We sell field equipment to farms and spraying contractors under our own brand, and a contract manufacturer builds it for us.
Customers with steep, wet or small fields want a battery-powered multirotor drone that sprays crops where a tractor can't go.

1. We expect to sell 10,000 a year. It is a middle-priced product: cost matters, but so does lasting several seasons.
2. It carries 10 litres (10 kg) of spray. Ready to fly, with tank and battery full, it must stay under 25 kg, the limit of its licence class.
3. Our chargers serve 44.4 V packs. At full load it hovers for 0.14 hours on one charge and draws no more than 3,800 W. The pack is changed in the field without tools.
4. It uses our stock spray tips: flat fan, 110 degrees, size 01, 15 mm flange, 0.38 l/min at 3 bar. A full tank must be sprayed within one charge, and the tips must not drip after shut-off.
5. If one motor stops at full load, the drone must still come down under control.
6. With its blades turning it spans no more than 2.3 m.
7. One person makes it ready for transport by hand. It then fits a space 950 mm square and 650 mm high, standing on its own feet.
8. It holds its height over the crop and senses obstacles in dust and poor light. The pilot sees a forward picture.
9. It is protected to IP43 and withstands fertiliser, pesticide and daily rinsing.
10. A dealer can replace a damaged propeller, motor or arm with hand tools.
11. The manufacturer and its suppliers cover machining, forging, casting, sheet metal, welding, composites, plastics, rubber, textiles, printing, electronics and final assembly. Motors, cells and sensors can be bought in.

# The design

**What 25 kg asks of the rotors**

I size everything at the class limit: 25 kg × 9.81 = 245 N. The failure case decides the number of rotors. When one stops, the others must keep lift, tilt and heading in balance.

- Four rotors can't do this.
- Six leave four at 245 / 4 = 61 N each.
- Eight leave seven, with at most 43 N on any of them, and 31 N each in normal hover.

Within 2.3 m, six propellers could be about 740 mm across and would hover on less power. But each motor, arm and joint would have to be built for 61 N plus control margin. I choose eight rotors with 50 N peak thrust and accept the smaller discs.

The propellers are 533 mm across on a 1,500 mm circle. Neighbours stand 1,500 × sin 22.5° = 574 mm apart, which leaves at least 36 mm between tips, with the motors' slight tilt counted.

**Power, torque and the pack**

One disc has 0.223 m². Its ideal hover power is 30.7^1.5 / √(2 × 1.2 × 0.223) = 232 W, or 1,860 W for eight. The 3,800 W limit therefore asks for 49 per cent overall efficiency.

I estimate 0.79 N m per motor in hover. Torque rises with thrust, so 50 N needs 0.79 × 50 / 30.7 = 1.29 N m. The bought outrunner gives 0.8 N m continuously and 1.3 N m at its peak. That leaves 1 per cent on an estimate, so it isn't shown to be enough: torque must be measured, and a stronger motor fitted if it is higher. It drives directly, without a reducer.

The pack follows from the time: 3,800 W × 0.14 h / 44.4 V = 12 Ah, with nothing held back. With a fifth held back, 12 Ah would last 6.7 minutes instead of 8.4, so the pack holds 12 / 0.8 = 15 Ah.

Its weight follows from the licence class. A common 12 Ah pack weighs 4 kg and would bring the loaded drone to about 25.2 kg. The pack with its fuse may therefore weigh 4 − 0.2 − 0.3 = 3.5 kg, where the 0.3 kg covers errors in my mass estimate. That takes dearer cells with over 40 per cent more energy per kilogram.

Each motor is canted 3 degrees about its branch, in turn. At 31 N this adds about 1.1 N m of yaw to the propeller's own torque.

**Arms that fold inside 950 mm**

Eight straight arms folded down at the body would each be over 620 mm long, and the arms are only 512 mm above the ground. Instead, four inner tubes end in forks at a 370 mm radius, and each fork carries two folding branches. Neighbouring branches swing toward each other and lie side by side, held by snap clips.

The tubes are bought roll-wrapped carbon fibre, 35 × 32 mm and 26 × 23.6 mm. Two rotors at peak put 100 N × 599 mm = 60 N m on the inner tube at its cross bolt. With the bolt holes taken out, the section modulus is about 1,070 mm³, so the stress is at most 56 MPa before the local rise at the hole.

At the fold, one rotor gives 50 N × 404 mm = 20 N m. An over-centre latch would leave play there. I split a barrel lengthwise between fork and hinge end and run a threaded sleeve over both halves. A 1:8 cone pulls them together and takes up moulding tolerance. The cone is shallow enough to lock by friction. The 5 mm pin guides the fold.

**Where 13.5 kg of liquid and battery hang**

The load must stay near the middle as the tank empties, so the tank hangs centrally between the legs. The battery lies in a bay along its top, under the body. On top of the body the pack would sit about 165 mm higher and shade the satellite antenna. It slides out forward over two small ramps and is held by two straps. A rib lets it in one way round only.

The tank is blow-moulded HDPE with 2 mm walls, and its sump falls toward the outlet. Spin-welded HDPE bosses enclose blind stainless inserts, so no bolt meets liquid.

Four mounts carry the tank on the struts, and two die-cast yokes carry the struts on the frame. I take a 3 g landing: 368 N on each leg. The 16 degree lean turns this into 368 × tan 16° = 105 N of spread at the skid. The 3 mm stainless cross tie sits higher and takes 105 × 496 / 433 = 120 N. On 5 mm² of thread that is 24 MPa, against a yield of about 205, so it holds.

**Four tips and two small pumps**

Ten litres in 8.4 minutes is 1.19 l/min, which takes more than three tips. Four give 1.52 l/min and empty the tank in 6.6 minutes. They hang on rods under the outer left and right rotors.

One pump feeds the front pair and one the rear, at 0.76 l/min each. A diaphragm of about 17 mm effective diameter with a 2 mm stroke sweeps 0.45 ml. At 3,000 rpm that is 1.36 l/min, so 56 per cent volumetric efficiency is enough. At 3 bar the force is 68 N. With a 1 mm throw it needs 0.068 N m against the motor's rated 0.08. The diaphragm alone separates liquid and drive, so no shaft needs a seal. Bought anti-drip valves close at each tip.

**A cooled motor inside a closed arm**

Ribs in the rotor's bell act as a fan. It draws air through a foam filter in the belly, along the arm and through the pod. The air leaves through slots in the motor base. The base also carries heat from the speed controller through a soft pad.

**Processes at 10,000 drones a year**

Many pieces repeat eight times, so 80,000 a year pays for moulds.

- Forks, hinge ends, pods, blades and leg fittings are injection moulded in PA6-GF30, with drafted walls. Hinge-pin holes and locking threads are cut afterwards.
- Body covers are PC-ABS.
- Motor bases, bells, blade clamps and yokes are die-cast A380, machined where bearings, magnets or tubes seat.
- Frame plates are stamped 6061-T6, 2 mm above and 1.5 mm below. Between them, sawn 6063 extrusions clamp the tubes.
- Pump, outlet and nozzle seals are FKM; the filler cap's is foam. Body seals are EPDM.

**Bought units, leads and hoses**

Motors, battery, radar, camera, radio, satellite receiver, compass, flow meter, tips and anti-drip valves are bought. The rotating radar is sealed and sits on the left leg. The compass sits on the right leg, away from the battery current.

Hover draws 3,800 / 44.4 = 86 A. Each rotor has its own power pair and signal lead inside the arm. A loose coil lets the arm fold, and a plug at the branch's root lets it come off. Hoses have a 6 mm bore and run outside, through clips under forks and branches.

**Building and servicing it**

Motors, pods and branches are built as units. The boards go on the lower plate, then clamps, arms, top plate and yokes are bolted through. Branches are plugged in and pinned before shell and cover close. The tank with its pumps is hung between the legs, and nozzles, propellers and battery come last.

A branch comes off by its sleeve, clip, pin and plug, plus the hose on the four spraying arms. Inner tubes are bonded to their forks and are replaced as a pair.

**Check against the brief**

1. Volume: the processes suit it. Price: not costed. Several seasons: open; fatigue and creep of the nylon fold locks must be worked out, and folds, pumps and bearings run for that life.
2. Payload and mass: the tank is drawn for 10 litres, to be confirmed by filling. The pieces as drawn come to about 14.2 kg with battery, and leads, hoses and the boards' components add about half a kilogram. That makes 14.2 + 0.5 + 10 = 24.7 kg loaded. That is only 0.3 kg under the limit and partly estimated, so weighing has to settle whether it is met. Any excess must come off the frame or the pack.
3. Hover: 15 Ah × 0.8 × 44.4 V / 3,800 W = 0.14 hours with a fifth of the pack held back, but only if hover stays within 3,800 W. That rests on the 49 per cent and is unproven: it must be measured with the pumps running, and propeller or motor changed if it draws more. The life of the cells at this load is to be tested. Tool-free pack change: met, with a plug and two straps.
4. Spraying: 6.6 of the 8.4 minutes, met by the tips' rating, but with little left for the flights out and back. Drip: to be tested.
5. Motor failure: 43 N needed, 50 N available if the torque estimate is right. That takes 0.79 × 43 / 30.7 = 1.11 N m, above the motors' continuous 0.8, so the drone must land soon. How long they stand it must be worked out against the time of descent. Heat and control are to be tested.
6. Span: 1,500 + 533 = 2,033 mm of the 2,300 allowed, met.
7. Transport: about 800 mm square over the pods and under 850 mm with the blades laid back; about 585 mm high. Within 950 and 650 mm: met, by hand.
8. Sensing and picture: the units are fitted; performance is to be tested.
9. IP43 and chemicals: to be tested. The leg boots are lightly stretched splash covers without clamps.
10. Repair: met by the layout. Two screws free a propeller and eight a motor; a branch comes off as above.

Other trade-offs:

- Pulling the battery plug is the only isolator. If the pack's protection board fails, a short could set the leads on fire, so the pack has a 200 A fuse. It carries the motors' 8 × 18 = 144 A peak and blows only on a short.
- A short in one arm must not stop all eight rotors. Each rotor's power pair therefore has its own 30 A fuse on the power board, and the pack's protection board waits 10 ms before it cuts off a short. It is to be tested that the small fuse blows first, and that the flight board and the other seven rotors run on through the dip in voltage.
- Swapped signal plugs would flip the drone at take-off. The four arm plugs on the flight board therefore have five poles for four wires, each with a different pole blanked. The two branch plugs at each fork differ in shape and colour, and neither enters the other's socket. A lead can still be wired wrongly, so motor order is checked before the first flight.
- The squeeze on the outlet cap's gasket needs a leak test.
- Two pump-board screws under the top plate need an angled key.

design.py (build123d, millimetres) builds the pieces and their assembly, and ends with product, the parts list, where each made piece names the folder of its shop programs. Its other words: bodies: what moves as one, the first standing still; joins: how the copies of a body hold; joints: a tree, each at 0 in the pose drawn; stops: copies that meet at the end of a range; loops: pins that close a linkage; followers: pushed along until they touch; cables: drawn only; order: each copy with the way it comes from, and how far; show: about six seconds of the product at work; bends: pressed aside as the other moves; limbs: a latch, tab or flap that bends as part of its piece; carries: the load of its use; yearly: how many are made in a year; spec: the ratings, loads, sizes and flows of such a product; drives: what moves each axis; tools: tool points with their payload; balances: it walks, flies, swims or balances. Part 1 of 4:

FILE: design.py
"""Eight-rotor crop sprayer: four forked folding arms, a 10 litre tank, two diaphragm pumps and four nozzles."""

from functools import cache
from math import acos, atan2, cos, degrees, hypot, pi, radians, sin, sqrt, tan

from build123d import *


# Airframe: +Y is forward, the pumps hang at the tail
WHEELBASE = 1500
ROTOR_STEP = 45
ARM_Z = 512
FORK_RADIUS = 370
MOTOR_CANT = 3
INNER_D, INNER_BORE, INNER_FROM = 35, 32, 66
BRANCH_D, BRANCH_BORE = 26, 23.6
MOTOR_X = WHEELBASE / 2 * cos(radians(ROTOR_STEP / 2)) - FORK_RADIUS
MOTOR_Y = WHEELBASE / 2 * sin(radians(ROTOR_STEP / 2))
BRANCH_L, SPREAD = hypot(MOTOR_X, MOTOR_Y), degrees(atan2(MOTOR_Y, MOTOR_X))

# Shop sizes
DRAFT, BORE_DRAFT, SHUT_OFF_DRAFT = 1, 0.6, 4
CORNER_R, RIB_R = 1, 0.8  # inside corners of mouldings: between walls, and at ribs and narrow ledges
BOND, STRETCH = 0.1, 0.98  # play of a glued socket; bore of a rubber sleeve over its tube
CLEAR_M3, CLEAR_M4, CLEAR_M5 = 3.4, 4.5, 5.5
PILOT, SMALL_PILOT = 2.3, 1.7  # for thread-forming screws 2.9 and 2.2
BATTERY_LEAD_D, ARM_LEAD_D, SIGNAL_LEAD_D, RADAR_LEAD_D = 6, 3, 2, 3

# Body, about the crossing of the arm axes. A facet is a point and its outward normal.
COVER_WALL, COVER_R = 2, 6
COVER_SIDE, COVER_END, COVER_CORNER, COVER_RIM, COVER_LEAN = 116, 123, 137, -30, 0.05
VALLEY_Z, RIDGE_Z, APRON_Z = 26.5, 34, -55
SPINE_FACETS = [((0, 0, VALLEY_Z), (0, 0, 1)), ((0, -132, APRON_Z), (0, -1, COVER_LEAN)), ((0, 130, COVER_RIM), (0, 1, COVER_LEAN)),
                ((49, 0, APRON_Z), (1, 0, 0.02)), ((0, 0, -90), (0, 0, -1))]
SHOULDER_FACETS = [((0, 0, RIDGE_Z), (0, 0, 1)), ((46, 0, VALLEY_Z + 2), (-0.45, 0, 1)), ((74, 0, RIDGE_Z), (0.2, 0, 1)),
                   ((0, 88, RIDGE_Z), (0, 0.3, 1)), ((COVER_SIDE, 0, COVER_RIM), (1, 0, COVER_LEAN)),
                   ((0, COVER_END, COVER_RIM), (0, 1, COVER_LEAN)), ((COVER_CORNER * sqrt(2), 0, COVER_RIM), (1, 1, COVER_LEAN * sqrt(2))),
                   ((16, 0, 0), (-1, 0, 0)), ((0, 0, -80), (0, 0, -1))]
APRON = [(52, APRON_Z), (55, -40), (72, -40), (84, COVER_RIM)]
COLLAR_D, COLLAR_FLANGE = 39, 44
SHELL_WALL, SHELL_RIM, SHELL_FLOOR, WELL_FLOOR = 1.8, -22, -42, -54
SHELL_PLAN = [(46, -128, 4), (46, -120, 2.8), (69.5, -120, 6), (113.3, -76.2, 6), (113.3, 76.2, 6), (69.5, 120, 6), (46, 120, 2.8), (46, 127, 4)]
COVER_SCREWS, COVER_SCREW_Z = (-24, 24), -26
FILTER_W, FILTER_L, FILTER_T, FILTER_Y, FILTER_SCREW_X = 64, 36, 8, 76, 39
SOCKET_X, SOCKET_Y, SOCKET_D = 28, -114, 12
RADAR_GROMMET_D, RADAR_LEAD, COMPASS_LEAD = 9, (-60, -12), (60, -12)
NOSE_LEAD_Z, NOSE_NOTCH, NOSE_SEAL_Y, NOSE_SQUEEZE = -26.5, [(12, -32, 3), (13, SHELL_RIM)], (122, 130), 0.65
LAMP_R, LAMP_Z, LAMP_TILT, LAMP_L, LAMP_W, LAMP_PLUG = 126, 31, 14, 50, 11, (-14, 14)

# Centre frame
PLATE_T, TOP_PLATE_T, PLATE_HALF, PLATE_CUT, LOBE_ROOT = 1.5, 2, 106, 70, 100
BAR_EDGE, BAR_WAIST, BAR_R = 68, 16, 10  # the top plate's bars widen from a waist to the lobes over the arms
CLAMP_HALF, CLAMP_H, CLAMP_L, CLAMP_GAP, CLAMP_WALL = 25.5, 19.5, 56, 0.3, 1.6
CLAMP_VOID = [(19.6, 2, 0.6), (CLAMP_HALF - CLAMP_WALL, 2, 0.6), (CLAMP_HALF - CLAMP_WALL, CLAMP_H - CLAMP_WALL, 0.6), (9, CLAMP_H - CLAMP_WALL, 0.6), (16.5, 11, 12)]
CLAMP_BOLTS = [(r, side * 21.5) for r in (72, 116) for side in (-1, 1)]
CROSS_BOLT_R = INNER_FROM + CLAMP_L / 2
FRAME_H, FRAME_TOP = CLAMP_H + PLATE_T, CLAMP_H + TOP_PLATE_T
LOWER_WINDOW, STANDOFF_D, STANDOFF_L, SPACER_L, DAMPER_L, BOARD_T = 36, 4.2, 8, 10, 8, 1.6
STACK_HOLES = [(32, 0), (0, 32), (-32, 0), (0, -32)]
PUMP_BOARD_HOLES = [(-20, -69), (20, -69), (-36, -98), (36, -98)]
PUMP_BOARD_PLAN = [(42, -121, 3), (42, -82, 3), (24, -64, 3)]
POWER_HALF, FLIGHT_HALF, BOARD_HOLE, LEAD_HOLE, BATTERY_HOLE = 56, 38, 3.2, 2.15, 4.6
POWER_Z = -FRAME_H + STANDOFF_L
FLIGHT_Z = POWER_Z + BOARD_T + SPACER_L + DAMPER_L
POWER_PAD_R, POWER_PADS, POWER_PIN_HOLE, POWER_PLUG_H = 48, (5.5, 10.5), 1.8, 16  # XT30 plugs
BATTERY_PAD_X, SIGNAL_PLUG_R = 6, 31
FLIGHT_PLUGS = {"satellite": 21, "camera": 69, "supply": 111, "radio": 159, "radar": 201, "pumps": 249, "own supply": 291, "compass": 339}
OWN_FEED, MOTOR_PLUG = (16, -50), (33, -111)
FLIGHT_FEED, PUMP_FEED_X, PUMP_FEED_Y, PUMP_SIGNAL, METER_PLUG = (-12, 51), 4, (-51, -71), (0, -84), (6, -116)
UNIT_X, UNIT_SCREW, CAMERA_Y, CAMERA_W, CAMERA_H = 84, 14, 99, 64, 24
CAMERA_SEAL_T, CAMERA_GAP = 2, 1.6  # the nose seal's frame round the camera, free and squeezed by the cover
YOKE_T, YOKE_SOCKET = 5, 44

# Fork and fold, about the crossing of the branch axes
FORK_H, FORK_CHEEK, FORK_BACK, FORK_SEAT, FORK_WALL, FORK_FACE = 22.5, 4, -52, -8, 2.8, 28
FORK_BOLTS, FORK_POCKETS, FORK_SCREWS = (-44, -22), [(-55, -35), (-31, -21), (-19, -7.5)], [(-33, -13), (-33, 13), (-2, 0)]
ANTENNA_X, ANTENNA_STEM = 8, 8
PIVOT_U, PIVOT_V, KNUCKLE_D, PIN_D, PIN_PLAY = 21, 22, 11.6, 5, 0.1
SLEEVE_U, SLEEVE_L, SLEEVE_D, SLEEVE_RIBS = FORK_FACE + 2.5, 50, 41.5, 8
LOCK_D, LOCK_PITCH, LOCK_TURNS, LOCK_LAP, LOCK_FROM = 34, 2, 8.5, 16, 62
BARREL_D, LOCK_TAPER = 36.4, 1 / 8  # a self-locking cone
HINGE_SEAT, HINGE_END, HINGE_BORE, HINGE_THROAT = 49.5, 88, 27.6, 24.4
RIVET_U, RIVET_HOLE, RIVET_SEAT_D, RIVET_L, RIVET_SINK = 58, 4.1, 8.5, 7, 0.7
RIVET_HEAD_D, RIVET_HEAD_H, RIVET_ANGLE = 8.4, 1.7, 120  # the largest head of a sealed 4 mm blind rivet to ISO 15974
GRIP_L, ARM_PLUG_W, ARM_PLUG_H, ARM_PLUG_L, ARM_POLES = 6, 6, 16, 10, (-5, 0, 5)
CLIP_W, CLIP_SCREW_Z, HOSE_Z = 10, -19, -31
JAW_Z, JAW_H, JAW_ROOT, JAW_T, JAW_BARB, JAW_SKEW = -29, 5, 21, 2, 0.6, 6
CATCH_AT, CATCH_D, CATCH_L = (-16, 29), 6.4, 17  # the peg under a pod that the stowage clip takes

# Motor pod, about the crossing of the branch and motor axes
POD_D, POD_WALL, POD_TOP, POD_DECK, POD_BOTTOM = 78, 2.2, 18, 2.5, -19
POD_SOCKET_D, POD_MOUTH, POD_SEAT = 31.5, -82, -38
POD_LUGS, POD_LUG_Z, POD_LUG_HALF, POD_PEG_X, POD_PEG_Z = (-75, -57), -19.5, 4.5, -66, 19
POD_SCREW_R, POD_SCREW_Z, MOTOR_SCREW_R = 28.5, 2, 20
POD_STEP_Z, POD_LAP, WINDOW_R, WINDOW_D, DECK_SEAL = 7, 2, 21, 11, 1.5
PHASE_PIN_D, PHASE_HOLE = 2.5, 3.4
LENS_W, LENS_H = 38, 11
ESC_D, ESC_Z, ESC_PAD_X, ESC_PAD_Y = 68, 6, -26, 8.5
ROD_X, ROD_D, ROD_BORE, ROD_L, ROD_SLOT_Z, ROD_SLOT_L, ROD_SLOT_W, ROD_SCREW_Z = -24, 20, 16, 180, 106, 40, 10, 10
ROD_SOCKET_L, ROD_STOP = 26, 1

# Rotor motor, 60 x 10 stator
RING_D, RING_TOP, RING_LIP, RING_WALL_D, RING_FINS = 76, 28, 2.5, 66, 30
FOOT_D, FOOT_BORE, FOOT_Z = 28, 21, 7.5
SHAFT_D, BEARING_D, BEARING_W, BEARING_RING = 8, 16, 5, 10.6  # 688 bearing
BEARING_Z, POST_D, POST_TOP, PRELOAD_GAP = (22, 38), 22, 43.5, 1
STATOR_D, STATOR_H, STATOR_Z, SLOTS, POLES, AIR_GAP = 60, 10, 31, 24, 28, 0.4
FLUX_D, FLUX_BORE, FLUX_Z, FLUX_TOP = 69, 66, 29, 44
BELL_D, BELL_TOP, BELL_WALL, HUB_Z = 70, 52, 2, 45.5
COIL_H, BAFFLE_D, SHAFT_NUT_Z, SHAFT_WASHER_T = 2.5, 55, 18, 1.6

# Propeller, 533 x 178
PROP_D, PROP_PITCH, BLADE_PIVOT, BLADE_SWING, BLADE_LEAD = 533, 178, 23, 90, 113
ROOT_D, ROOT_T, WASHER_T, SHOULDER_D, HUB_PLATE_T, BLADE_CLAMP_T, PROP_SCREW_X = 20, 6, 1, 5, 2, 5, 9
WAVE_D, WAVE_GAP = 11, 1  # the wave washer presses with 40 N at this height
BLADE_Z = BELL_TOP + HUB_PLATE_T + WAVE_GAP + ROOT_T / 2
BLADE_CLAMP_Z = BLADE_Z + ROOT_T / 2 + WASHER_T
# From the pivot: station, leading edge, trailing edge, thickness, share of the full twist
BLADE_ROWS = [(3, 9, -9, 5.9, 0), (18, 10.5, -14, 5.7, 0.06), (32, 13, -24, 5.2, 0.36), (48, 16, -35, 4.6, 0.8), (66, 16.5, -35, 4.1, 1), (95, 15, -30, 3.6, 1),
              (125, 13.2, -25.7, 3.2, 1), (155, 11.3, -21.5, 2.8, 1), (185, 9.3, -17.4, 2.4, 1), (210, 7.5, -14, 2.1, 1), (230, 6, -11.3, 1.8, 1),
              (PROP_D / 2 - BLADE_PIVOT, 5, -9.5, 1.6, 1)]
BLADE_EDGE, BLADE_CAMBER, BLADE_KNOTS = 0.9, 0.06, [0, 0.06, 0.15, 0.32, 0.52, 0.76, 1]
PROP_ANGLES = (-40, 20, 5, -5, 43, -25, 47, 27)

# Landing gear
SKID_X, SKID_L, SKID_CAP_D, SKID_CAP_L, LEG_D, LEG_BORE, LEG_LEAN, STRUT_Y = 232, 520, 28, 44, 20, 17, 16, 52
SKID_Z, SKID_CAP_END = SKID_CAP_D / 2, 4
FITTING_D, TEE_HALF, TEE_H, STRUT_FROM = 25, 24, 46, 12.5
LEG_L = (ARM_Z - FRAME_H - SKID_Z) / cos(radians(LEG_LEAN))
STRUT_GAP, YOKE_BOLT = 9, 34
BRACE_AT, BRACE_H, BRACE_T, BRACE_BOLT_Y = (72, 226), 34, 4, 30
TIE_AT, TIE_D, TIE_SEAT, TIE_THREAD = 63, 3, 4, 14
TIE_X = SKID_X - TIE_AT * sin(radians(LEG_LEAN)) + TIE_SEAT
TIE_L = 2 * round(TIE_X + 6)
RADAR_D, RADAR_L, RADAR_BASE_D, RADAR_BASE_L, RADAR_SCREWS = 108, 118, 82, 16, [(u, v) for u in (-20, 20) for v in (-13, 13)]
BRACKET_T, BRACKET_HALF, BRACKET_END, RAMP_ROOT, RAMP_L, STAY_ANGLE, RADAR_ON_RAMP = 2, 38, 10, 28, 90, 45, 45

# Tank, in the product's frame; its facets are given for the front right quarter
TANK_WALL, TANK_R, TANK_HALF, TANK_REAR, TANK_FRONT, TANK_CORNER = 2, 16, 131, 138, 146, 46
TAPER = tan(radians(DRAFT))
BAY_HALF, BAY_Z = 81, 376
TANK_SIDE = TANK_HALF - 1  # a flat band for the bosses
TANK_FACETS = [((TANK_SIDE, 0, 0), (1, 0, 0)), ((TANK_HALF, 0, 318), (1, TAPER, 0.27)), ((TANK_HALF, 0, 274), (1, TAPER, -0.5)),
               ((0, 0, 230), (0, 0.07, -1)), ((0, 0, 410), (0, 0.12, 1))]
BAY_FACETS = [((BAY_HALF, 0, BAY_Z), (1, -TAPER, -0.06)), ((0, 0, BAY_Z), (0, -TAPER, -1)), ((0, 0, 480), (0, 0, 1)), ((0, 200, 0), (0, 1, 0)), ((0, -90, 0), (0, -1, 0))]
OUTLET_AT, OUTLET_DIP, OUTLET_HOLE, OUTLET_THREAD, OUTLET_L, OUTLET_TEE = (0, -88, 186), 25, 24, 30, 28, 58
OUTLET_STEP, OUTLET_NOSE, OUTLET_NOSE_L, FITTING_PITCH, STRAINER_RIM = 6, 27.8, 6, 1.5, 1.5
OUTLET_GASKET_D, OUTLET_GASKET_BORE, OUTLET_GASKET_T, OUTLET_SEAL = 28, 17, 2, 1.6
SUMP_LOW, SUMP_FALL, SUMP_SIDE_FALL = (0, -76, 161), 15, 8  # the floor falls to the outlet from the front and both sides
SUMP_FACETS = [((46, 0, 176), (1, 0, -0.12)), (SUMP_LOW, (tan(radians(SUMP_SIDE_FALL)), tan(radians(SUMP_FALL)), -1)), ((0, 0, 290), (0, 0, 1)),
               ((0, 10, 176), (0, 0.55, -1)), ((0, 126, 0), (0, 1, 0)), (OUTLET_AT, (0, -1, -tan(radians(OUTLET_DIP))))]
NECK_D, NECK_PITCH, NECK_ELBOW, NECK_LEAN, NECK_RISE, NECK_L, NECK_BEND = 76, 5, (190, 0, 350), 18, 35, 54, 46
CAP_D, CAP_H, CAP_TOP, CAP_SEAL = 85, 22, 2.5, 1.6
NECK_CREST, NECK_THREAD_Z, NECK_TURNS = 79.2, -14.5, 1.5
CAP_BORE, CAP_GROOVE_D, CAP_GROOVE_W, CAP_GROOVE_Z, CAP_TURNS = 76.8, 80, 1.4, NECK_THREAD_Z - 2 * NECK_PITCH + 0.3, 3.7
BOSS_D, BOSS_L, BOSS_FLANGE_D, BOSS_FLANGE, INSERT_FLATS, INSERT_L = 14, 12, 26, 2.5, 8, 12.5
MOUNT_Z, MOUNT_HEAD = 296, 16
VENT_AT, VENT_PAD, VENT_HOLE = (95, 0, 411), 24, 8  # on both shoulders, above the filler's lip
MOUNT_X = SKID_X - (MOUNT_Z - SKID_Z) * tan(radians(LEG_LEAN))
MOUNT_FOOT = TANK_SIDE + BOSS_FLANGE
BATTERY_W, BATTERY_L, BATTERY_H = 151, 195, 70
TRAY_Z, TRAY_T, TRAY_RIM, TRAY_EARS, TRAY_RAMP = 378, 2, 6, [(x, y) for x in (-58, 58) for y in (-110, 110)], 3.2
TRAY_PAD, KEY_X, KEY_W = 3.6, 16, 3
STRAP_X, STRAP_W, STRAP_T = 34, 20, 1.2

# Pumps, from the face of their bracket
PUMP_X, PUMP_Z, PUMP_W, PUMP_H, PUMP_L, PUMP_WALL, PUMP_AXIS = 38, 316, 68, 36, 70, 2.2, 42
PUMP_PAD, PUMP_MOTOR_D, PUMP_MOTOR_H, PUMP_MOTOR_SCREWS = 19.8, 42, 23, [(-20, 16), (20, 16), (-20, -16), (20, -16)]
PUMP_FLANGE, PUMP_COLLAR, PUMP_FEET = 2.5, 1.4, [(-28, 24), (28, 24), (0, -24)]
THROW, PUMP_SHAFT, PUMP_FLAT, STEM_W, STEM_T, CHAMBER_D = 1, 4, 1.5, 8, 6, 22
HEAD_W, HEAD_H, HEAD_T, HEAD_POST, HEAD_POST_Y, HEAD_SCREWS = 58, 32, 4.5, 14, 10, [(x, y) for x in (-16, 16) for y in (-9.5, 9.5)]
SEAL_T, SEAL_GAP, VALVE_PLATE_T, PORT_X, PORT_D, FLAP_ROOM, FLAP_LIFT = 1.25, 1, 4, 6, 3.4, 9.5, 1.4
DIAPHRAGM_D, SHEET_W, SEAL_ROOM, STUD_D, STUD_HEAD, STUD_L = 26, 14, 0.8, 11, 1.2, 8
HEAD_Z = PUMP_L + 2 * SEAL_GAP + VALVE_PLATE_T
HOSE_D, BARB_D, BARB_END, HOSE_LAP, HOSE_CLAMP_W = 8, 6.6, 29, 10.5, 5  # hose 8 x 6
BRACKET_NUTS, METER_SCREWS = [(0, 38), (-62, -40), (62, -40)], [(-28, -65), (28, -65)]
PUMP_BRACKET_PLAN = [(46, -80, 6), (73, -48, 6), (73, 32, 6), (14, 46, 6)]
SHIELD_PLAN = [(40, -116, 20), (80, -74, 24), (80, 54, 26), (22, 54, 24)]
SHIELD_WALL, SHIELD_DIP, SHIELD_Z = 1.8, 44, HEAD_Z + HEAD_POST

# Nozzle, from the lower end of its rod
SPIGOT_D, VALVE_Z, VALVE_FACE, TIP_FACE = 18, -19, 25, -50
LUG_D, LUG_W, LUG_Z, BAYONET_TURN = 22.6, 5, (-7, -4), 60
NUT_D, NUT_RIM, TIP_FLANGE, TIP_D, TIP_FLATS = 26, -11.5, 2, 12, 10  # for flat-fan tips with the standard 15 mm flange
NOZZLE_GASKET_T, NOZZLE_SEAL, NOZZLE_BORE, NIPPLE_THREAD, NIPPLE_L = 3, 2.4, 10, 6, 10


# ---------------------------------------------------------------- sketches and features

def upright(x=0, y=0):
    return Plane((x, y, 0))


def spots(points):
    return [upright(*p) for p in points]


def spokes(count, start=0):
    return [Plane.XY.rotated((0, 0, start + 360 * k / count)) for k in range(count)]


def along_x(y=0, z=0):
    return Plane((0, y, z), x_dir=(0, 1, 0), z_dir=(1, 0, 0))


def along_y(x=0, z=0):
    return Plane((x, 0, z), x_dir=(0, 0, 1), z_dir=(0, 1, 0))


def swung(x, y, angle):
    a = radians(angle)
    return x * cos(a) - y * sin(a), x * sin(a) + y * cos(a)


def circle_of(radius, count, start=0):
    return [swung(radius, 0, start + 360 * k / count) for k in range(count)]


def rect(x0, x1, y0, y1, r=0):
    return [(x0, y0, r), (x1, y0, r), (x1, y1, r), (x0, y1, r)]


def centred(w, h, r=0, x=0, y=0):
    return rect(x - w / 2, x + w / 2, y - h / 2, y + h / 2, r)


def octagon(half, r):
    return [(x, y, r) for x, y in circle_of(half / cos(pi / 8), 8, 22.5)]


def both_x(half):
    return [*half, *[(-x, y, *r) for x, y, *r in reversed(half) if x]]


def both_y(half):
    return [*half, *[(x, -y, *r) for x, y, *r in reversed(half) if y]]


def inset(points, by):
    """The polygon moved inward; its corner radii follow."""
    ring = [Vector(p[0], p[1]) for p in points]
    sense = 1 if sum(a.cross(b).Z for a, b in zip(ring, ring[1:] + ring[:1])) > 0 else -1
    moved = []
    for k, (_, _, *r) in enumerate(points):
        a, b = (ring[k] - ring[k - 1]).normalized(), (ring[(k + 1) % len(ring)] - ring[k]).normalized()
        p = ring[k] + Vector(-a.Y - b.Y, a.X + b.X) * (sense * by / (1 + a.dot(b)))
        convex = 1 if sense * a.cross(b).Z > 0 else -1
        moved.append((p.X, p.Y, max(r[0] - convex * by, 0.2) if r and r[0] else 0))
    return moved


def outline(points, plane=Plane.XY):
    """A polygon of (x, y) or (x, y, corner radius)."""
    corners, edges, ends = [Vector(p[0], p[1]) for p in points], [], []
    for k, (_, _, *r) in enumerate(points):
        p = corners[k]
        a, b = (corners[k - 1] - p).normalized(), (corners[(k + 1) % len(corners)] - p).normalized()
        half, radius = radians(a.get_angle(b)) / 2, sum(r)
        ends.append((p + a * (radius / tan(half)), p + b * (radius / tan(half))))
        if radius:
            edges.append(Edge.make_three_point_arc(ends[k][0], p + (a + b).normalized() * (radius / sin(half) - radius), ends[k][1]))
    edges += [Edge.make_line(ends[k - 1][1], ends[k][0]) for k in range(len(ends))]
    with BuildSketch(plane) as sketch:
        make_face(edges)
    return sketch.sketch


def slot(length, width, plane):
    with BuildSketch(plane) as sketch:
        SlotOverall(length, width)
    return sketch.sketch


def pattern(tool, planes, mode):
    """Adds or cuts the tool on one plane, or on each of a list."""
    with Locations(*(planes if isinstance(planes, list) else [planes])):
        add(tool, mode=mode)


def prism(points, z0, z1, plane=Plane.XY, draft=0, mode=Mode.ADD):
    """The polygon from z0 to z1, narrowing toward z1 by the draft."""
    with BuildPart() as tool:
        if draft:
            far = inset(points, abs(z1 - z0) * tan(radians(draft)))
            loft([outline(points, Plane.XY.offset(z0)), outline(far, Plane.XY.offset(z1))], ruled=True)
        else:
            extrude(outline(points, Plane.XY.offset(z0)), z1 - z0, dir=(0, 0, 1))
    pattern(tool.part, plane, mode)


def pocket(points, z0, z1, plane=Plane.XY, draft=0):
    prism(points, z0, z1, plane, draft, Mode.SUBTRACT)


def turned(profile, plane=Plane.XY, mode=Mode.ADD):
    """A profile of (diameter, height) or (diameter, height, radius), revolved about the plane's normal."""
    with BuildPart() as tool:
        revolve(outline([(d / 2, z, *r) for d, z, *r in profile], Plane.XZ), Axis.Z)
    pattern(tool.part, plane, mode)


def boss(d, z0, z1, plane=Plane.XY, draft=0, mode=Mode.ADD):
    """A round of diameter d at z0, narrowing toward z1 by the draft."""
    turned([(0, z0), (d, z0), (d - 2 * abs(z1 - z0) * tan(radians(draft)), z1), (0, z1)], plane, mode)


def bore(d, z0, z1, plane=Plane.XY, draft=0):
    boss(d, z0, z1, plane, draft, Mode.SUBTRACT)


def socket(d, seat, mouth, plane=Plane.XY, draft=BORE_DRAFT, lead=0.5, corner=0):
    """A bore of diameter d at its seat, with that corner radius, that widens to a lead-in at its mouth."""
    out = 1 if mouth > seat else -1
    wide = d + 2 * (abs(mouth - seat) - lead) * tan(radians(draft))
    turned([(0, seat), (d, seat, corner), (wide, mouth - out * lead), (wide + 2 * lead, mouth), (0, mouth)], plane, Mode.SUBTRACT)


def pilot(mouth, floor, plane=Plane.XY):
    """A cored hole for a thread-forming screw."""
    bore(PILOT, mouth, floor, plane, BORE_DRAFT)


def ring(d, inside, z0, z1, plane=Plane.XY, mode=Mode.ADD):
    turned([(inside, z0), (d, z0), (d, z1), (inside, z1)], plane, mode)


def chamfered_tube(d, inside, plain, chamfered, plane=Plane.XY):
    """A tube whose chamfer leads it into a socket and clears the radius at the seat."""
    back = CORNER_R if plain > chamfered else -CORNER_R
    turned([(inside, plain), (d, plain), (d, chamfered + back), (d - 2 * CORNER_R, chamfered), (inside, chamfered)], plane)


def round_corners(part, radius, where=lambda middle: True):
    """Fillets the sharp inside corners of the part being built; where picks them by their middle."""
    sides = {}
    for face in part.faces():
        for edge in face.edges():
            sides.setdefault(edge, []).append(face)

    def hollow(edge):
        middle = edge @ 0.5
        return sides[edge][0].normal_at(middle).cross(sides[edge][-1].normal_at(middle)).dot(edge % 0.5) < -0.5

    fillet([edge for edge in sides if where(edge @ 0.5) and hollow(edge)], radius)


def hexagon(flats):
    return circle_of(flats / sqrt(3), 6)


def mirrored(facets, axis):
    """The facets with their images across the plane normal to that axis (0: X, 1: Y)."""
    def flip(v):
        return tuple(-c if k == axis else c for k, c in enumerate(v))
    return facets + [(flip(point), flip(normal)) for point, normal in facets if normal[axis]]


def faceted(facets, wall, radius):
    """The convex body that lies a wall inside the facets, with all edges rounded."""
    with BuildPart() as body:
        Box(1200, 1200, 1200)
        for point, normal in facets:
            split(bisect_by=Plane(point, z_dir=normal).offset(-wall), keep=Keep.BOTTOM)
        fillet(body.edges(), radius - wall)
    return body.part


def make_ring(d, inside, height):
    with BuildPart() as part:
        ring(d, inside, 0, height)
    return part.part


# ---------------------------------------------------------------- body and centre frame

DIAGONALS = (45, 135, 225, 315)
FILTER_SCREWS = both_x([(FILTER_SCREW_X, FILTER_Y)])
FRAME_BOLTS = [swung(*p, a) for a in DIAGONALS for p in CLAMP_BOLTS]
CROSS_BOLTS = [swung(CROSS_BOLT_R, 0, a) for a in DIAGONALS]
UNIT_SCREWS = [*[(x, y) for x in (-UNIT_X, UNIT_X) for y in (-UNIT_SCREW, UNIT_SCREW)], (-UNIT_SCREW, CAMERA_Y), (UNIT_SCREW, CAMERA_Y)]
FRAME_HOLES = [(CLEAR_M3, p) for p in FRAME_BOLTS] + [(CLEAR_M4, p) for p in CROSS_BOLTS]
TOP_WINDOW = octagon(POWER_HALF + 1, BAR_R)  # the power board lifts out through it
LOWER_PLATE_HOLES = [*FRAME_HOLES, (LOWER_WINDOW, (0, 0)), (RADAR_GROMMET_D, RADAR_LEAD), (RADAR_GROMMET_D, COMPASS_LEAD),
                     *[(STANDOFF_D, p) for p in STACK_HOLES + PUMP_BOARD_HOLES], *[(CLEAR_M3, p) for p in UNIT_SCREWS]]
TOP_LOBE = both_y([(*swung(BAR_EDGE, BAR_WAIST / 2, -DIAGONALS[0]), BAR_R), (LOBE_ROOT, -CLAMP_HALF - 1, BAR_R), (INNER_FROM + CLAMP_L, -CLAMP_HALF - 1, 4)])
TOP_PLATE_PLAN = [(*swung(x, y, a), r) for a in DIAGONALS for x, y, r in TOP_LOBE]
LOWER_PLATE_PLAN = both_x([(PLATE_CUT, -PLATE_HALF, 5), (PLATE_HALF, -PLATE_CUT, 5), (PLATE_HALF, PLATE_CUT, 5), (PLATE_CUT, PLATE_HALF, 5)])
COVER_SCREW_SEATS = [Plane((side * (COVER_SIDE - COVER_LEAN * (COVER_SCREW_Z - COVER_RIM)), y, COVER_SCREW_Z), z_dir=(side, 0, COVER_LEAN))
                     for side in (-1, 1) for y in COVER_SCREWS]


def diagonal(angle):
    """A plane across an arm: its x is level and its normal points outward."""
    return Plane((0, 0, 0), x_dir=(*swung(0, 1, angle), 0), z_dir=(*swung(1, 0, angle), 0))


@cache
def cover_body(wall):
    """A low spine between two raised shoulders."""
    with BuildPart() as body:
        add(faceted(mirrored(SHOULDER_FACETS, 1), wall, COVER_R))
        mirror(about=Plane.YZ)
        add(faceted(mirrored(SPINE_FACETS, 0), wall, COVER_R))
        fillet(body.edges(Select.NEW), CORNER_R + wall)
    return body.part


def under_cover(lift=0):
    """All that lies below the cover's rim, which steps down to an apron at the tail."""
    with BuildPart() as below:
        prism(centred(500, 500), -200, COVER_RIM + lift)
        pocket(inset(both_x([*APRON, (APRON[-1][0] + 12, COVER_RIM + 10)]), lift), 80, 260, Plane.XZ)
    return below.part


def camera_window(gap):
    """An arch that stands that far off the camera and flares toward the cover's rim."""
    return both_x([(CAMERA_W / 2 + gap + 0.7, COVER_RIM - 4), (CAMERA_W / 2 + gap, CAMERA_H - CLAMP_H + gap, 4 + gap)])


def cover_notches():
    """A slot for each arm, and the camera's window."""
    with BuildPart() as notches:
        prism(both_x([(COLLAR_D / 2 + 1.2, -60), (COLLAR_D / 2 - 0.2, COLLAR_D / 2, COLLAR_D / 2 - 0.2)]), 120, 150, [diagonal(angle) for angle in DIAGONALS])
        prism(camera_window(CAMERA_GAP), -140, -110, Plane.XZ)
    return notches.part


LAMP_PLANS = [Plane(Rot(0, 0, angle) * Pos(LAMP_R, 0, LAMP_Z)) for angle in DIAGONALS[2:]]
LAMP_WINDOW = centred(LAMP_W - 5, LAMP_L - 5, 2)


def make_status_lamp():
    with BuildPart() as part:
        prism(centred(LAMP_W, LAMP_L, 4), 0, 2.2, draft=25)
        prism(inset(LAMP_WINDOW, 0.8), -2, 0)
    return part.part


def make_top_cover(drilled=True):
    with BuildPart() as brow:  # the seat of a status lamp, over each rear arm
        prism(centred(LAMP_W + 2, LAMP_L + 2, 5), -8, 3, draft=4)
        split(bisect_by=Plane.XY.rotated((0, LAMP_TILT, 0)), keep=Keep.BOTTOM)
    with BuildPart() as part:
        add(cover_body(0))
        pattern(brow.part, LAMP_PLANS, Mode.ADD)
        pocket(centred(LAMP_W + 1, LAMP_L + 1, 4), 0, 3, [Plane(plan.location * Rot(0, LAMP_TILT, 0)) for plan in LAMP_PLANS], -30)
        pocket(LAMP_WINDOW, 3, -9, LAMP_PLANS, DRAFT)
        for void in (cover_body(COVER_WALL), under_cover(), cover_notches()):
            add(void, mode=Mode.SUBTRACT)
        if drilled:
            bore(CLEAR_M3, 1, -COVER_WALL - 1, COVER_SCREW_SEATS)
    return part.part


@cache
def shell_body(wall):
    """The tray, with a well for the pump sockets and a recess for the air filter."""
    with BuildPart() as body:
        prism(inset(both_x(SHELL_PLAN), wall), SHELL_RIM, SHELL_FLOOR + wall, draft=2)
        prism(inset(rect(-42, 42, -124, -103, 6), wall), SHELL_FLOOR + wall, WELL_FLOOR + wall, draft=2)
        pocket(inset(centred(FILTER_W + 1, FILTER_L + 1, 4, 0, FILTER_Y), -wall), SHELL_FLOOR + wall, SHELL_FLOOR + FILTER_T + wall, draft=2)
        bore(7.6 + 2 * wall, SHELL_FLOOR + wall, min(-FRAME_H - 2.4 + 2 * wall, SHELL_RIM), spots(STACK_HOLES), DRAFT)
    return body.part


NOTCH_X, LEG_NOTCH = SKID_X - (ARM_Z + SHELL_FLOOR - SKID_Z) * tan(radians(LEG_LEAN)), FITTING_D / 2 + 1.5


def leg_notches():
    """They flare toward the rim, since the mould's halves shut on each other along their sides."""
    leg_x, half = NOTCH_X, LEG_NOTCH - 0.4
    with BuildPart() as notches:
        for y in (-STRUT_Y, STRUT_Y):
            prism(rect(leg_x - half - 3, 150, y - half, y + half, half - 1), SHELL_FLOOR - 1, SHELL_RIM + 1, spokes(2), -SHUT_OFF_DRAFT)
    return notches.part


def make_lower_shell(drilled=True):
    tongue = rect(COVER_CORNER - 3.8, COVER_CORNER - 0.8, -COLLAR_D / 2, COLLAR_D / 2)  # closes the cover's slot under an arm
    with BuildPart() as part:
        add(shell_body(0))
        add(shell_body(SHELL_WALL), mode=Mode.SUBTRACT)
        round_corners(part, CORNER_R, lambda p: p.Z < COVER_RIM)
        boss(10.4, -FRAME_H - 2.4, -FRAME_H, spots(STACK_HOLES), 2)
        bore(CLEAR_M3, -FRAME_H - 3, -FRAME_H, spots(STACK_HOLES))
        for z in (-9, COVER_RIM - 2):
            prism(tongue, SHELL_RIM, z, spokes(4, 45), DRAFT)
        round_corners(part, RIB_R, lambda p: abs(abs(p.X) - abs(p.Y)) < 1)
        bore(COLLAR_D, 125, 140, [diagonal(angle) for angle in DIAGONALS])
        add(leg_notches(), mode=Mode.SUBTRACT)
        for y in COVER_SCREWS:
            prism(rect(107.2, 112.1, y - 3.2, y + 3.2), SHELL_FLOOR + 1, SHELL_RIM, spokes(2), DRAFT)
            prism(rect(111.8, 113.6, y - 3.5, y + 3.5), SHELL_RIM, COVER_RIM, spokes(2), BORE_DRAFT)
        round_corners(part, RIB_R, lambda p: PLATE_HALF < abs(p.X) < SHELL_PLAN[3][0] - 1 and abs(p.Y) < STRUT_Y)
        if drilled:
            bore(PILOT, 0, -11, COVER_SCREW_SEATS)
        boss(6, SHELL_FLOOR + 1, SHELL_FLOOR + 10, spots(FILTER_SCREWS), DRAFT)
        fillet(part.edges(Select.NEW), CORNER_R / 2)
        pilot(SHELL_FLOOR, SHELL_FLOOR + 8.5, spots(FILTER_SCREWS))
        pocket(centred(15, FILTER_L - 10, 2), SHELL_FLOOR, SHELL_RIM, [upright(x, FILTER_Y) for x in (-20, 0, 20)])
        bore(SOCKET_D + 0.1, WELL_FLOOR, WELL_FLOOR + SHELL_WALL, spots(both_x([(SOCKET_X, SOCKET_Y)])))
        pocket(both_x(NOSE_NOTCH), -NOSE_SEAL_Y[1], -NOSE_SEAL_Y[0], Plane.XZ)
        bore(RADAR_GROMMET_D, SHELL_FLOOR, SHELL_FLOOR + SHELL_WALL, spots([RADAR_LEAD, COMPASS_LEAD]))
    return part.part


def make_filter_grille():
    with BuildPart() as part:
        prism(centred(2 * FILTER_SCREW_X + 10, FILTER_L + 8, 5), 0, 2, draft=3)
        pocket(centred(5, FILTER_L - 6, 2), 2, 0, [upright(8.5 * k) for k in range(-3, 4)], 3)
        for side in (-1, 1):
            bore(CLEAR_M3, 0, 2, upright(side * FILTER_SCREW_X))
    return part.part


def make_air_filter():
    with BuildPart() as part:
        prism(centred(FILTER_W, FILTER_L, 4), 0, FILTER_T)
    return part.part


def make_arm_collar():
    with BuildPart() as part:
        turned([(STRETCH * INNER_D, -7), (COLLAR_D, -7), (COLLAR_D, 0), (COLLAR_FLANGE, 0), (COLLAR_FLANGE - 0.4, 3, 1.5), (STRETCH * INNER_D, 3)])
    return part.part


def make_plate(plan, holes, thickness, windows=()):
    with BuildPart() as part:
        with BuildSketch():
            add(outline(plan))
            for window in windows:
                add(outline(window), mode=Mode.SUBTRACT)
            for d, p in holes:
                with Locations(p):
                    Circle(d / 2, mode=Mode.SUBTRACT)
        extrude(amount=thickness)
    return part.part


def make_top_plate():
    return make_plate(TOP_PLATE_PLAN, FRAME_HOLES, TOP_PLATE_T, [TOP_WINDOW])


def make_lower_plate():
    return make_plate(LOWER_PLATE_PLAN, LOWER_PLATE_HOLES, PLATE_T)


def clamp_section():
    with BuildSketch(Plane.YZ.offset(INNER_FROM)) as sketch:
        add(outline(rect(-CLAMP_HALF, CLAMP_HALF, CLAMP_GAP, CLAMP_H, 0.5)))
        Circle(INNER_D / 2, mode=Mode.SUBTRACT)
        for side in (-1, 1):
            add(outline([(side * y, z, r) for y, z, r in CLAMP_VOID]), mode=Mode.SUBTRACT)
    return sketch.sketch


def make_tube_clamp():
    with BuildPart() as part:
        extrude(clamp_section(), CLAMP_L)
        bore(CLEAR_M3, 0, CLAMP_H, spots(CLAMP_BOLTS))
        bore(CLEAR_M4, 0, CLAMP_H, upright(CROSS_BOLT_R))
    return part.part


# The yoke is drawn along its struts; this is the underside of the lower plate, seen from there
YOKE_FACE = Plane(Rot(0, LEG_LEAN, 0) * Pos(LEG_L * sin(radians(LEG_LEAN)) - SKID_X, 0, 0))
YOKE_GATE = Plane(Vector(0, 72.2, 0) + YOKE_FACE.x_dir - YOKE_FACE.z_dir * 1.3, x_dir=YOKE_FACE.z_dir, z_dir=(0, 1, 0))
YOKE_TAPS = [YOKE_FACE.from_local_coords(p) for p in FRAME_BOLTS if p[0] > abs(p[1])]


def make_leg_yoke(cast=False):
    with BuildPart() as part:
        prism(both_y([(7, -73, 4), (-5, -73, 4), (-36, -39, 4), (-36, -30, 3), (-12, -30, 3), (-4, -22, 3)]), 12, -12, draft=1.5)
        split(bisect_by=YOKE_FACE.offset(-YOKE_T), keep=Keep.TOP)
        prism(centred(3.6, 2 * STRUT_Y), 2, -13, draft=2)
        for y in (-STRUT_Y, STRUT_Y):
            boss(FITTING_D + 1.5, 6, -YOKE_SOCKET, upright(0, y), DRAFT)
        split(bisect_by=YOKE_FACE, keep=Keep.BOTTOM)
        prism(rect(-1.7, 1.3, -3.5, 3.5), -1, 0.7, YOKE_GATE)
        for y in (-STRUT_Y, STRUT_Y):
            bore(LEG_BORE - 1, -STRUT_GAP - 1, 8, upright(0, y), -2.5)
            if cast:
                bore(LEG_D - 0.6, -YOKE_SOCKET, -STRUT_GAP - 0.5, upright(0, y), 1.6)
            else:
                socket(LEG_D + BOND, -STRUT_GAP, -YOKE_SOCKET, upright(0, y), 0)
                bore(CLEAR_M3, y - 15, y + 15, along_y(0, -YOKE_BOLT))
        if not cast:
            for p in YOKE_TAPS:
                bore(3, 0, -YOKE_T - 4, Plane(p, z_dir=YOKE_FACE.z_dir))
    return part.part


def make_power_board():
    pins = [swung(POWER_PAD_R, side * v, angle) for angle in DIAGONALS for side in (-1, 1) for v in POWER_PADS]
    holes = [(d, p) for d, points in ((BOARD_HOLE, STACK_HOLES), (POWER_PIN_HOLE, pins), (LEAD_HOLE, both_x([(PUMP_FEED_X, PUMP_FEED_Y[0])])),
                                      (BATTERY_HOLE, both_x([(BATTERY_PAD_X, 0)]))) for p in points]
    return make_plate(octagon(POWER_HALF, 3), holes, BOARD_T)


def make_flight_board():
    return make_plate(octagon(FLIGHT_HALF, 3), [(BOARD_HOLE, p) for p in STACK_HOLES], BOARD_T)


def make_pump_board():
    holes = [(BOARD_HOLE, p) for p in PUMP_BOARD_HOLES] + [(LEAD_HOLE, p) for p in both_x([(PUMP_FEED_X, PUMP_FEED_Y[1])])]
    return make_plate(both_x(PUMP_BOARD_PLAN), holes, BOARD_T)


def make_board_spacer():
    with BuildPart() as part:
        prism(hexagon(5.5), 0, SPACER_L)
        boss(3, -5, 0)
        bore(3, SPACER_L - 7, SPACER_L)
    return part.part


def make_board_damper():
    with BuildPart() as part:
        turned([(0, -5), (3, -5), (3, 0), (7, 0), (7, 1.5), (5.5, DAMPER_L / 2), (7, DAMPER_L - 1.5), (7, DAMPER_L), (3, DAMPER_L), (3, DAMPER_L - 5.5), (0, DAMPER_L - 5.5)])
    return part.part


def make_radio():
    with BuildPart() as part:
        prism(centred(34, 56, 3), 0, 14)
        prism(centred(30, 1.5), 14, 19, [upright(0, 7 * k) for k in range(-3, 4)])
        for y in (-UNIT_SCREW, UNIT_SCREW):
            bore(3, 0, 6, upright(0, y))
    return part.part


def make_satellite_receiver():
    with BuildPart() as part:
        prism(centred(12, 38, 3), 0, 26)
        prism(centred(36, 40, 4), 26, 34)
        prism(centred(25, 25, 2), 34, 38)
        for y in (-UNIT_SCREW, UNIT_SCREW):
            bore(3, 0, 6, upright(0, y))
    return part.part


def make_camera():
    with BuildPart() as part:
        prism(rect(-CAMERA_W / 2, CAMERA_W / 2, 0, CAMERA_H, 4), -31, 7, Plane.XZ)
        turned([(0, 31), (17, 31), (16, 36), (12, 36), (11, 35), (0, 36)], along_y(0, CAMERA_H / 2))
        for side in (-1, 1):
            turned([(0, 31), (13, 31), (13, 33), (11, 33), (0, 32)], along_y(side * 21, CAMERA_H / 2))
            bore(3, 0, 6, upright(side * UNIT_SCREW))
    return part.part


def make_nose_seal():
    """It fills the cover's notch all round the camera, and grips the battery leads, which are laid into it through two slits. Z points aft and Y up."""
    back, front, wall, top = -NOSE_SEAL_Y[0], -NOSE_SEAL_Y[1], -SHELL_PLAN[-1][1], NOSE_SQUEEZE - CLAMP_H
    with BuildPart() as part:
        prism(camera_window(CAMERA_SEAL_T), front, wall)
        prism(rect(-CAMERA_W / 2 - 1, CAMERA_W / 2 + 1, SHELL_RIM, top), wall, back)
        prism(both_x(NOSE_NOTCH), wall, back)
        pocket(rect(-CAMERA_W / 2, CAMERA_W / 2, top, CAMERA_H - CLAMP_H, 4), front, back)
        for x in (-BATTERY_PAD_X, BATTERY_PAD_X):
            bore(BATTERY_LEAD_D, front, back, upright(x, NOSE_LEAD_Z))  # its slit is cut with a knife and shuts
    return part.part


BOOT_T = 2


def make_leg_boot():
    """Stretched onto a yoke's socket, it covers the shell's notch from below and from the side."""
    plan = rect(-LEG_NOTCH - 6, LEG_NOTCH + 3, -LEG_NOTCH - 3, LEG_NOTCH + 3, 3)
    side, high = SHELL_PLAN[3][0] - NOTCH_X, COVER_RIM - SHELL_FLOOR
    with BuildPart() as part:
        prism(plan, -BOOT_T, high)
        pocket(inset(plan, BOOT_T), 0, high)
        pocket([(-30, 0), (side - 0.7, 0), (side - 0.7, high), (-30, high)], -30, 30, Plane.XZ)
        bore(FITTING_D, -10, 5, Plane.XY.rotated((0, -LEG_LEAN, 0)))
    return part.part


def make_radar_grommet():
    d, top = RADAR_GROMMET_D, SHELL_WALL + 1.5
    with BuildPart() as part:
        turned([(RADAR_LEAD_D, -1.5), (d + 4, -1.5), (d + 4, 0), (d, 0), (d, SHELL_WALL), (d + 2, SHELL_WALL), (d - 1, top), (RADAR_LEAD_D, top)])
    return part.part


def make_pump_socket():
    with BuildPart() as part:
        turned([(0, -2), (16, -2), (16, 0), (SOCKET_D, 0), (SOCKET_D, SHELL_WALL + 0.1), (SOCKET_D + 0.9, SHELL_WALL + 0.1), (SOCKET_D, 5), (SOCKET_D, 10), (0, 10)])
        pocket([(-4, -4, 3), (4, -4, 3), (4, 4), (-4, 4)], -2, 6)
    return part.part


def make_pump_plug():
    with BuildPart() as part:
        prism(rect(-9, 10, -7, 7, 3), -14, -2)
        prism([(-4, -4, 3), (4, -4, 3), (4, 4), (-4, 4)], -2, 6)
        boss(9, 10, 18, along_x(0, -8), 8)
    return part.part


# ---------------------------------------------------------------- arms

def make_inner_tube():
    with BuildPart() as part:
        chamfered_tube(INNER_D, INNER_BORE, INNER_FROM, FORK_RADIUS + FORK_SEAT, along_x())
        for x in (CROSS_BOLT_R, *[FORK_RADIUS + x for x in FORK_BOLTS]):
            bore(4.1, -INNER_D, INNER_D, upright(x))
    return part.part


def make_branch_tube():
    """With the pod upright, only one of the two rivet holes meets the hinge end's: it sets the motor's cant for that hand."""
    with BuildPart() as part:
        ring(BRANCH_D, BRANCH_BORE, HINGE_SEAT - BRANCH_L, POD_SEAT, along_x())
        bore(3, 0, BRANCH_D, upright(POD_PEG_X))
        bore(RIVET_HOLE, 0, BRANCH_D, [Plane(Pos(RIVET_U - BRANCH_L, 0, 0) * Rot(-hand * (90 + MOTOR_CANT), 0, 0)) for hand in (-1, 1)])
    return part.part


def rivet_profile(d, top):
    """A countersunk head of that diameter on a shank that fills its hole."""
    rim = (d - RIVET_HOLE) / 2 / tan(radians(RIVET_ANGLE / 2)) - RIVET_HEAD_H
    return [(0, top), (d, top), (d, rim), (RIVET_HOLE, -RIVET_HEAD_H), (RIVET_HOLE, -RIVET_L), (0, -RIVET_L)]


def make_branch_rivet():  # drawn as set, but without the bulb that forms in the tube
    with BuildPart() as part:
        turned(rivet_profile(RIVET_HEAD_D, 0))
    return part.part


GRIP_D = BRANCH_BORE + 0.8
ARM_PLUG_PLAN = centred(ARM_PLUG_W, ARM_PLUG_H, 1)

NOSE_HALF_W, NOSE_HALF_H = ARM_PLUG_W / 2 - 1, ARM_PLUG_H / 2 - 1
# The two branches of a fork differ: nose A is rounded at one end and nose B along one side, so that neither enters the other's socket
ARM_PLUG_KEYS = {"A": both_x([(NOSE_HALF_W, -NOSE_HALF_H), (NOSE_HALF_W, NOSE_HALF_H, 1.8)]),
                 "B": both_y([(-NOSE_HALF_W, -NOSE_HALF_H), (NOSE_HALF_W, -NOSE_HALF_H, 1.8)])}


def make_cable_grip():
    """A rubber ring in the branch that holds the socket of the pod's lead; the cooling air passes on both sides."""
    with BuildPart() as part:
        turned([(0, 0), (GRIP_D, 0), (GRIP_D, GRIP_L - 1.5), (GRIP_D - 2, GRIP_L), (0, GRIP_L)])
        with BuildSketch():
            Circle(GRIP_D / 2 - 2.4)
            Rectangle(ARM_PLUG_W + 4, GRIP_D, mode=Mode.SUBTRACT)
            add(outline(inset(ARM_PLUG_PLAN, 0.15)))
        extrude(amount=GRIP_L, mode=Mode.SUBTRACT)
    return part.part


def make_arm_socket(coding):
    with BuildPart() as part:
        prism(ARM_PLUG_PLAN, 0, ARM_PLUG_L)
        prism(inset(ARM_PLUG_PLAN, -0.6), GRIP_L, GRIP_L + 1.5)
        pocket(ARM_PLUG_KEYS[coding], 0, GRIP_L)
    return part.part


def make_arm_plug(coding):
    with BuildPart() as part:
        prism(ARM_PLUG_PLAN, -ARM_PLUG_L, 0)
        prism(ARM_PLUG_KEYS[coding], 0, GRIP_L)
    return part.part


FORK_INSIDE, FORK_POCKET_H = FORK_H - FORK_CHEEK, FORK_H - 2.5
FORK_ROOT, FORK_LIP, TONGUE_END = swung(PIVOT_U + 1.5, 0, SPREAD), swung(FORK_FACE + 0.5, 0, SPREAD), SLEEVE_U + LOCK_LAP - 0.3
FORK_PIVOTS = both_y([swung(PIVOT_U, PIVOT_V, SPREAD)])
FORK_REAR = FORK_PIVOTS[0][0] - KNUCKLE_D / 2  # this wall and the knuckle shut the flank, so that the open arm is a closed duct
FORK_PLAN = both_y([swung(FORK_FACE, -2, SPREAD), (*swung(FORK_FACE, PIVOT_V + 9, SPREAD), 6), (FORK_BACK + 2, 11, 3)])
FORK_BEAD = [(-46, 10), (-7, 31), (-8, 32.8), (-47, 11.8)]


def cone_d(u):
    """The diameter of the locking cone at that place along the branch."""
    return BARREL_D - LOCK_TAPER * (u - FORK_FACE)


def make_fork(drilled=True):
    with BuildPart() as tongue:  # the fixed half of the barrel that the sleeve runs over
        turned([(HINGE_BORE, 4), (cone_d(4), 4), (cone_d(TONGUE_END - 1), TONGUE_END - 1), (LOCK_D - 2, TONGUE_END), (HINGE_BORE, TONGUE_END)], along_x())
        split(bisect_by=Plane.XZ, keep=Keep.TOP)
    with BuildPart() as duct:
        prism([(FORK_REAR + 0.1, -1), (FORK_ROOT[0] - 0.3, -1), (FORK_ROOT[0] + 0.5, 45), (FORK_REAR - 0.5, 45)], -FORK_INSIDE, FORK_INSIDE)
        fillet(duct.edges().filter_by(Axis.Y, tolerance=2), CORNER_R)
        prism([swung(PIVOT_U - 3, 0, SPREAD), FORK_LIP, (FORK_LIP[0], 45), (FORK_ROOT[0] - 3, 45)], -FORK_INSIDE, FORK_INSIDE)  # square where the hinge end stops
    with BuildPart() as cells:  # between the ribs, down to the socket's wall
        for x0, x1 in FORK_POCKETS:
            prism(rect(x0, x1, 1.2, FORK_POCKET_H), -40, -1, Plane.XZ, BORE_DRAFT)
        bore(INNER_D + 2 * FORK_WALL, 2 * FORK_BACK, 0, along_x())
        fillet(cells.edges().filter_by(lambda edge: edge.center().Y < 39), CORNER_R)
        mirror(about=Plane.XY)
    with BuildPart() as part:
        for z in (-FORK_H, FORK_H):
            prism(FORK_PLAN, 0, z, draft=BORE_DRAFT)
        add(tongue.part.rotate(Axis.Z, SPREAD))
        split(bisect_by=Plane.XZ, keep=Keep.BOTTOM)
        mirror(about=Plane.XZ)
        round_corners(part, CORNER_R, lambda p: p.X > FORK_LIP[0])
        boss(INNER_D + 2 * FORK_WALL, FORK_BACK, FORK_SEAT + 2, along_x())
        for void in (duct, cells):
            add(void.part, mode=Mode.SUBTRACT)
        bore(HINGE_BORE, 8, FORK_FACE + 1, diagonal(SPREAD))
        prism(FORK_BEAD, FORK_H, FORK_H + 1, draft=10)
        split(bisect_by=Plane.XZ, keep=Keep.BOTTOM)
        mirror(about=Plane.XZ)
        socket(INNER_D + BOND, FORK_SEAT, FORK_BACK, along_x(), corner=CORNER_R)
        bore(INNER_BORE, FORK_SEAT, FORK_REAR + 0.5, along_x(), DRAFT)
        boss(6.5, FORK_H, FORK_H + 2, spots(FORK_SCREWS), 3)
        pilot(FORK_H + 2, FORK_H - 5, spots(FORK_SCREWS))
        loft([slot(17, 12, Plane((ANTENNA_X + 4, 0, FORK_H))), slot(16, 11, Plane((ANTENNA_X + 4, 0, FORK_H + 0.8)))])
        bore(ANTENNA_STEM, -FORK_H, -FORK_INSIDE, upright(ANTENNA_X))
        if drilled:
            bore(PIN_D + PIN_PLAY, -FORK_H, FORK_H, spots(FORK_PIVOTS))
            bore(CLEAR_M4, -FORK_H, FORK_H, [upright(x) for x in FORK_BOLTS])
    return part.part


KNUCKLE_HALF = FORK_INSIDE - 0.2
KNUCKLE_END_D = KNUCKLE_D - 2 * KNUCKLE_HALF * tan(radians(BORE_DRAFT))
HINGE_WAYS = [(HINGE_THROAT, HINGE_SEAT, SLEEVE_U + LOCK_LAP, along_x()), (HINGE_BORE + 3, PIVOT_U - KNUCKLE_D / 2, SLEEVE_U + LOCK_LAP, along_x(), 2.5)]
RIVET_SEAT = along_y(RIVET_U).offset(LOCK_D / 2 - RIVET_SINK)


def make_hinge_end(drilled=True):  # its thread is cut and not moulded
    """Two webs join the knuckle to the moving half of the barrel. The tube runs on under the whole thread."""
    back, front, step = PIVOT_U - KNUCKLE_D / 2 + 0.2, PIVOT_U + KNUCKLE_D / 2 - 0.2, SLEEVE_U + LOCK_LAP
    with BuildPart() as part:
        for z in (-KNUCKLE_HALF, KNUCKLE_HALF):
            prism(rect(back, front, -1, PIVOT_V), 0, z, draft=BORE_DRAFT)
            pocket(rect(PIVOT_U - 1.8, PIVOT_U + 1.8, 7, PIVOT_V - KNUCKLE_D / 2 - 0.2, 1), z, 0, draft=DRAFT)
            turned([(0, 0), (KNUCKLE_D, 0), (KNUCKLE_END_D, z, CORNER_R), (0, z)], upright(PIVOT_U, PIVOT_V))  # rounded to clear the fork's corners
        turned([(0, back + 1), (BARREL_D, back + 1), (BARREL_D, FORK_FACE), (cone_d(step), step), (LOCK_D, step + 1), (LOCK_D, HINGE_END - 1.5), (LOCK_D - 3, HINGE_END), (0, HINGE_END)], along_x())
        pocket([(0, -LOCK_D), (step, -LOCK_D), (step, 0), (PIVOT_U + 1, 0), (0, 8)], -LOCK_D, LOCK_D)
        socket(BRANCH_D + BOND, HINGE_SEAT, HINGE_END, along_x(), lead=0.3)
        for passage in HINGE_WAYS:
            bore(*passage)
        if drilled:
            bore(PIN_D + PIN_PLAY, -KNUCKLE_HALF, KNUCKLE_HALF, upright(PIVOT_U, PIVOT_V))
            turned(rivet_profile(RIVET_SEAT_D, 1), RIVET_SEAT, Mode.SUBTRACT)
        else:
            for z in (-KNUCKLE_HALF, KNUCKLE_HALF):
                bore(PIN_D - 0.2, z, 0, upright(PIVOT_U, PIVOT_V), BORE_DRAFT)
    return part.part


# Unscrewed, the sleeve keeps two turns of its thread; beyond them the stowage clip holds it captive
SLEEVE_PLAIN, SLEEVE_BORE, SLEEVE_MOUTH = LOCK_FROM - FORK_FACE, LOCK_D + 0.3, cone_d(SLEEVE_U)
SLEEVE_CONE = (SLEEVE_MOUTH - SLEEVE_BORE) / LOCK_TAPER


def make_lock_sleeve(threaded=True):  # its thread is cut and not moulded
    """Its cone wedges both halves of the barrel together, 2.5 short of the fork's cheeks."""
    grip = SLEEVE_L - 13
    with BuildPart() as part:
        turned([(0, 0), (SLEEVE_D + 1, 0), (SLEEVE_D + 0.8, 5), (SLEEVE_D, 5.5), (SLEEVE_D - 1, grip), (SLEEVE_D - 2, grip + 1), (SLEEVE_D - 2.4, SLEEVE_L, 0.8), (0, SLEEVE_L)])
        prism(rect(SLEEVE_D / 2 - 2, SLEEVE_D / 2 + 1, -3.5, 3.5, 1), 0, grip - 4, spokes(SLEEVE_RIBS), BORE_DRAFT)
        if threaded:
            turned([(0, 0), (SLEEVE_MOUTH + 1, 0), (SLEEVE_MOUTH - LOCK_TAPER / 2, 0.5), (SLEEVE_BORE, SLEEVE_CONE), (SLEEVE_BORE, SLEEVE_PLAIN),
                    (LOCK_D, SLEEVE_PLAIN), (LOCK_D, SLEEVE_L), (0, SLEEVE_L)], mode=Mode.SUBTRACT)
        else:
            turned([(0, 0), (SLEEVE_MOUTH - 0.3, 0), (SLEEVE_BORE - 0.2, SLEEVE_CONE), (SLEEVE_BORE - 0.6, SLEEVE_PLAIN - 0.3), (0, SLEEVE_PLAIN - 0.3)], mode=Mode.SUBTRACT)
            bore(LOCK_D - LOCK_PITCH - 0.2, SLEEVE_PLAIN - 0.3, SLEEVE_L, draft=BORE_DRAFT)
    return part.part


PIN_L, PIN_HEAD_D, PIN_HEAD_H, PIN_GROOVE_D, PIN_GROOVE_W = 2 * FORK_H + 3.5, 8, 1.5, 4, 0.75  # groove for a DIN 6799 clip
PIN_END_PLAY = 0.6  # the moulded fork strays and swells
PIN_GROOVE_Z = -2 * FORK_H - PIN_END_PLAY


def make_hinge_pin():
    with BuildPart() as part:
        turned([(0, -PIN_L), (PIN_D - 1, -PIN_L), (PIN_D, 0.5 - PIN_L), (PIN_D, 0), (PIN_HEAD_D, 0), (PIN_HEAD_D, PIN_HEAD_H - 0.5), (PIN_HEAD_D - 1, PIN_HEAD_H), (0, PIN_HEAD_H)])
        ring(PIN_D, PIN_GROOVE_D, PIN_GROOVE_Z - PIN_GROOVE_W, PIN_GROOVE_Z, mode=Mode.SUBTRACT)
    return part.part


# Neighbouring branches fold toward each other. The inner one stops with its pod on the next inner tube;
# the outer one lies parallel to it and shuts it in. Each pod's peg snaps into the other branch's clip
FOLD_ARM = BRANCH_L - PIVOT_U
FOLD = degrees(acos(((POD_D + INNER_D) / 2 - FORK_RADIUS - FORK_PIVOTS[0][0]) / hypot(FOLD_ARM, PIVOT_V)) + atan2(PIVOT_V, FOLD_ARM)) - SPREAD
OUTER_FOLD = 270 - 2 * SPREAD - FOLD
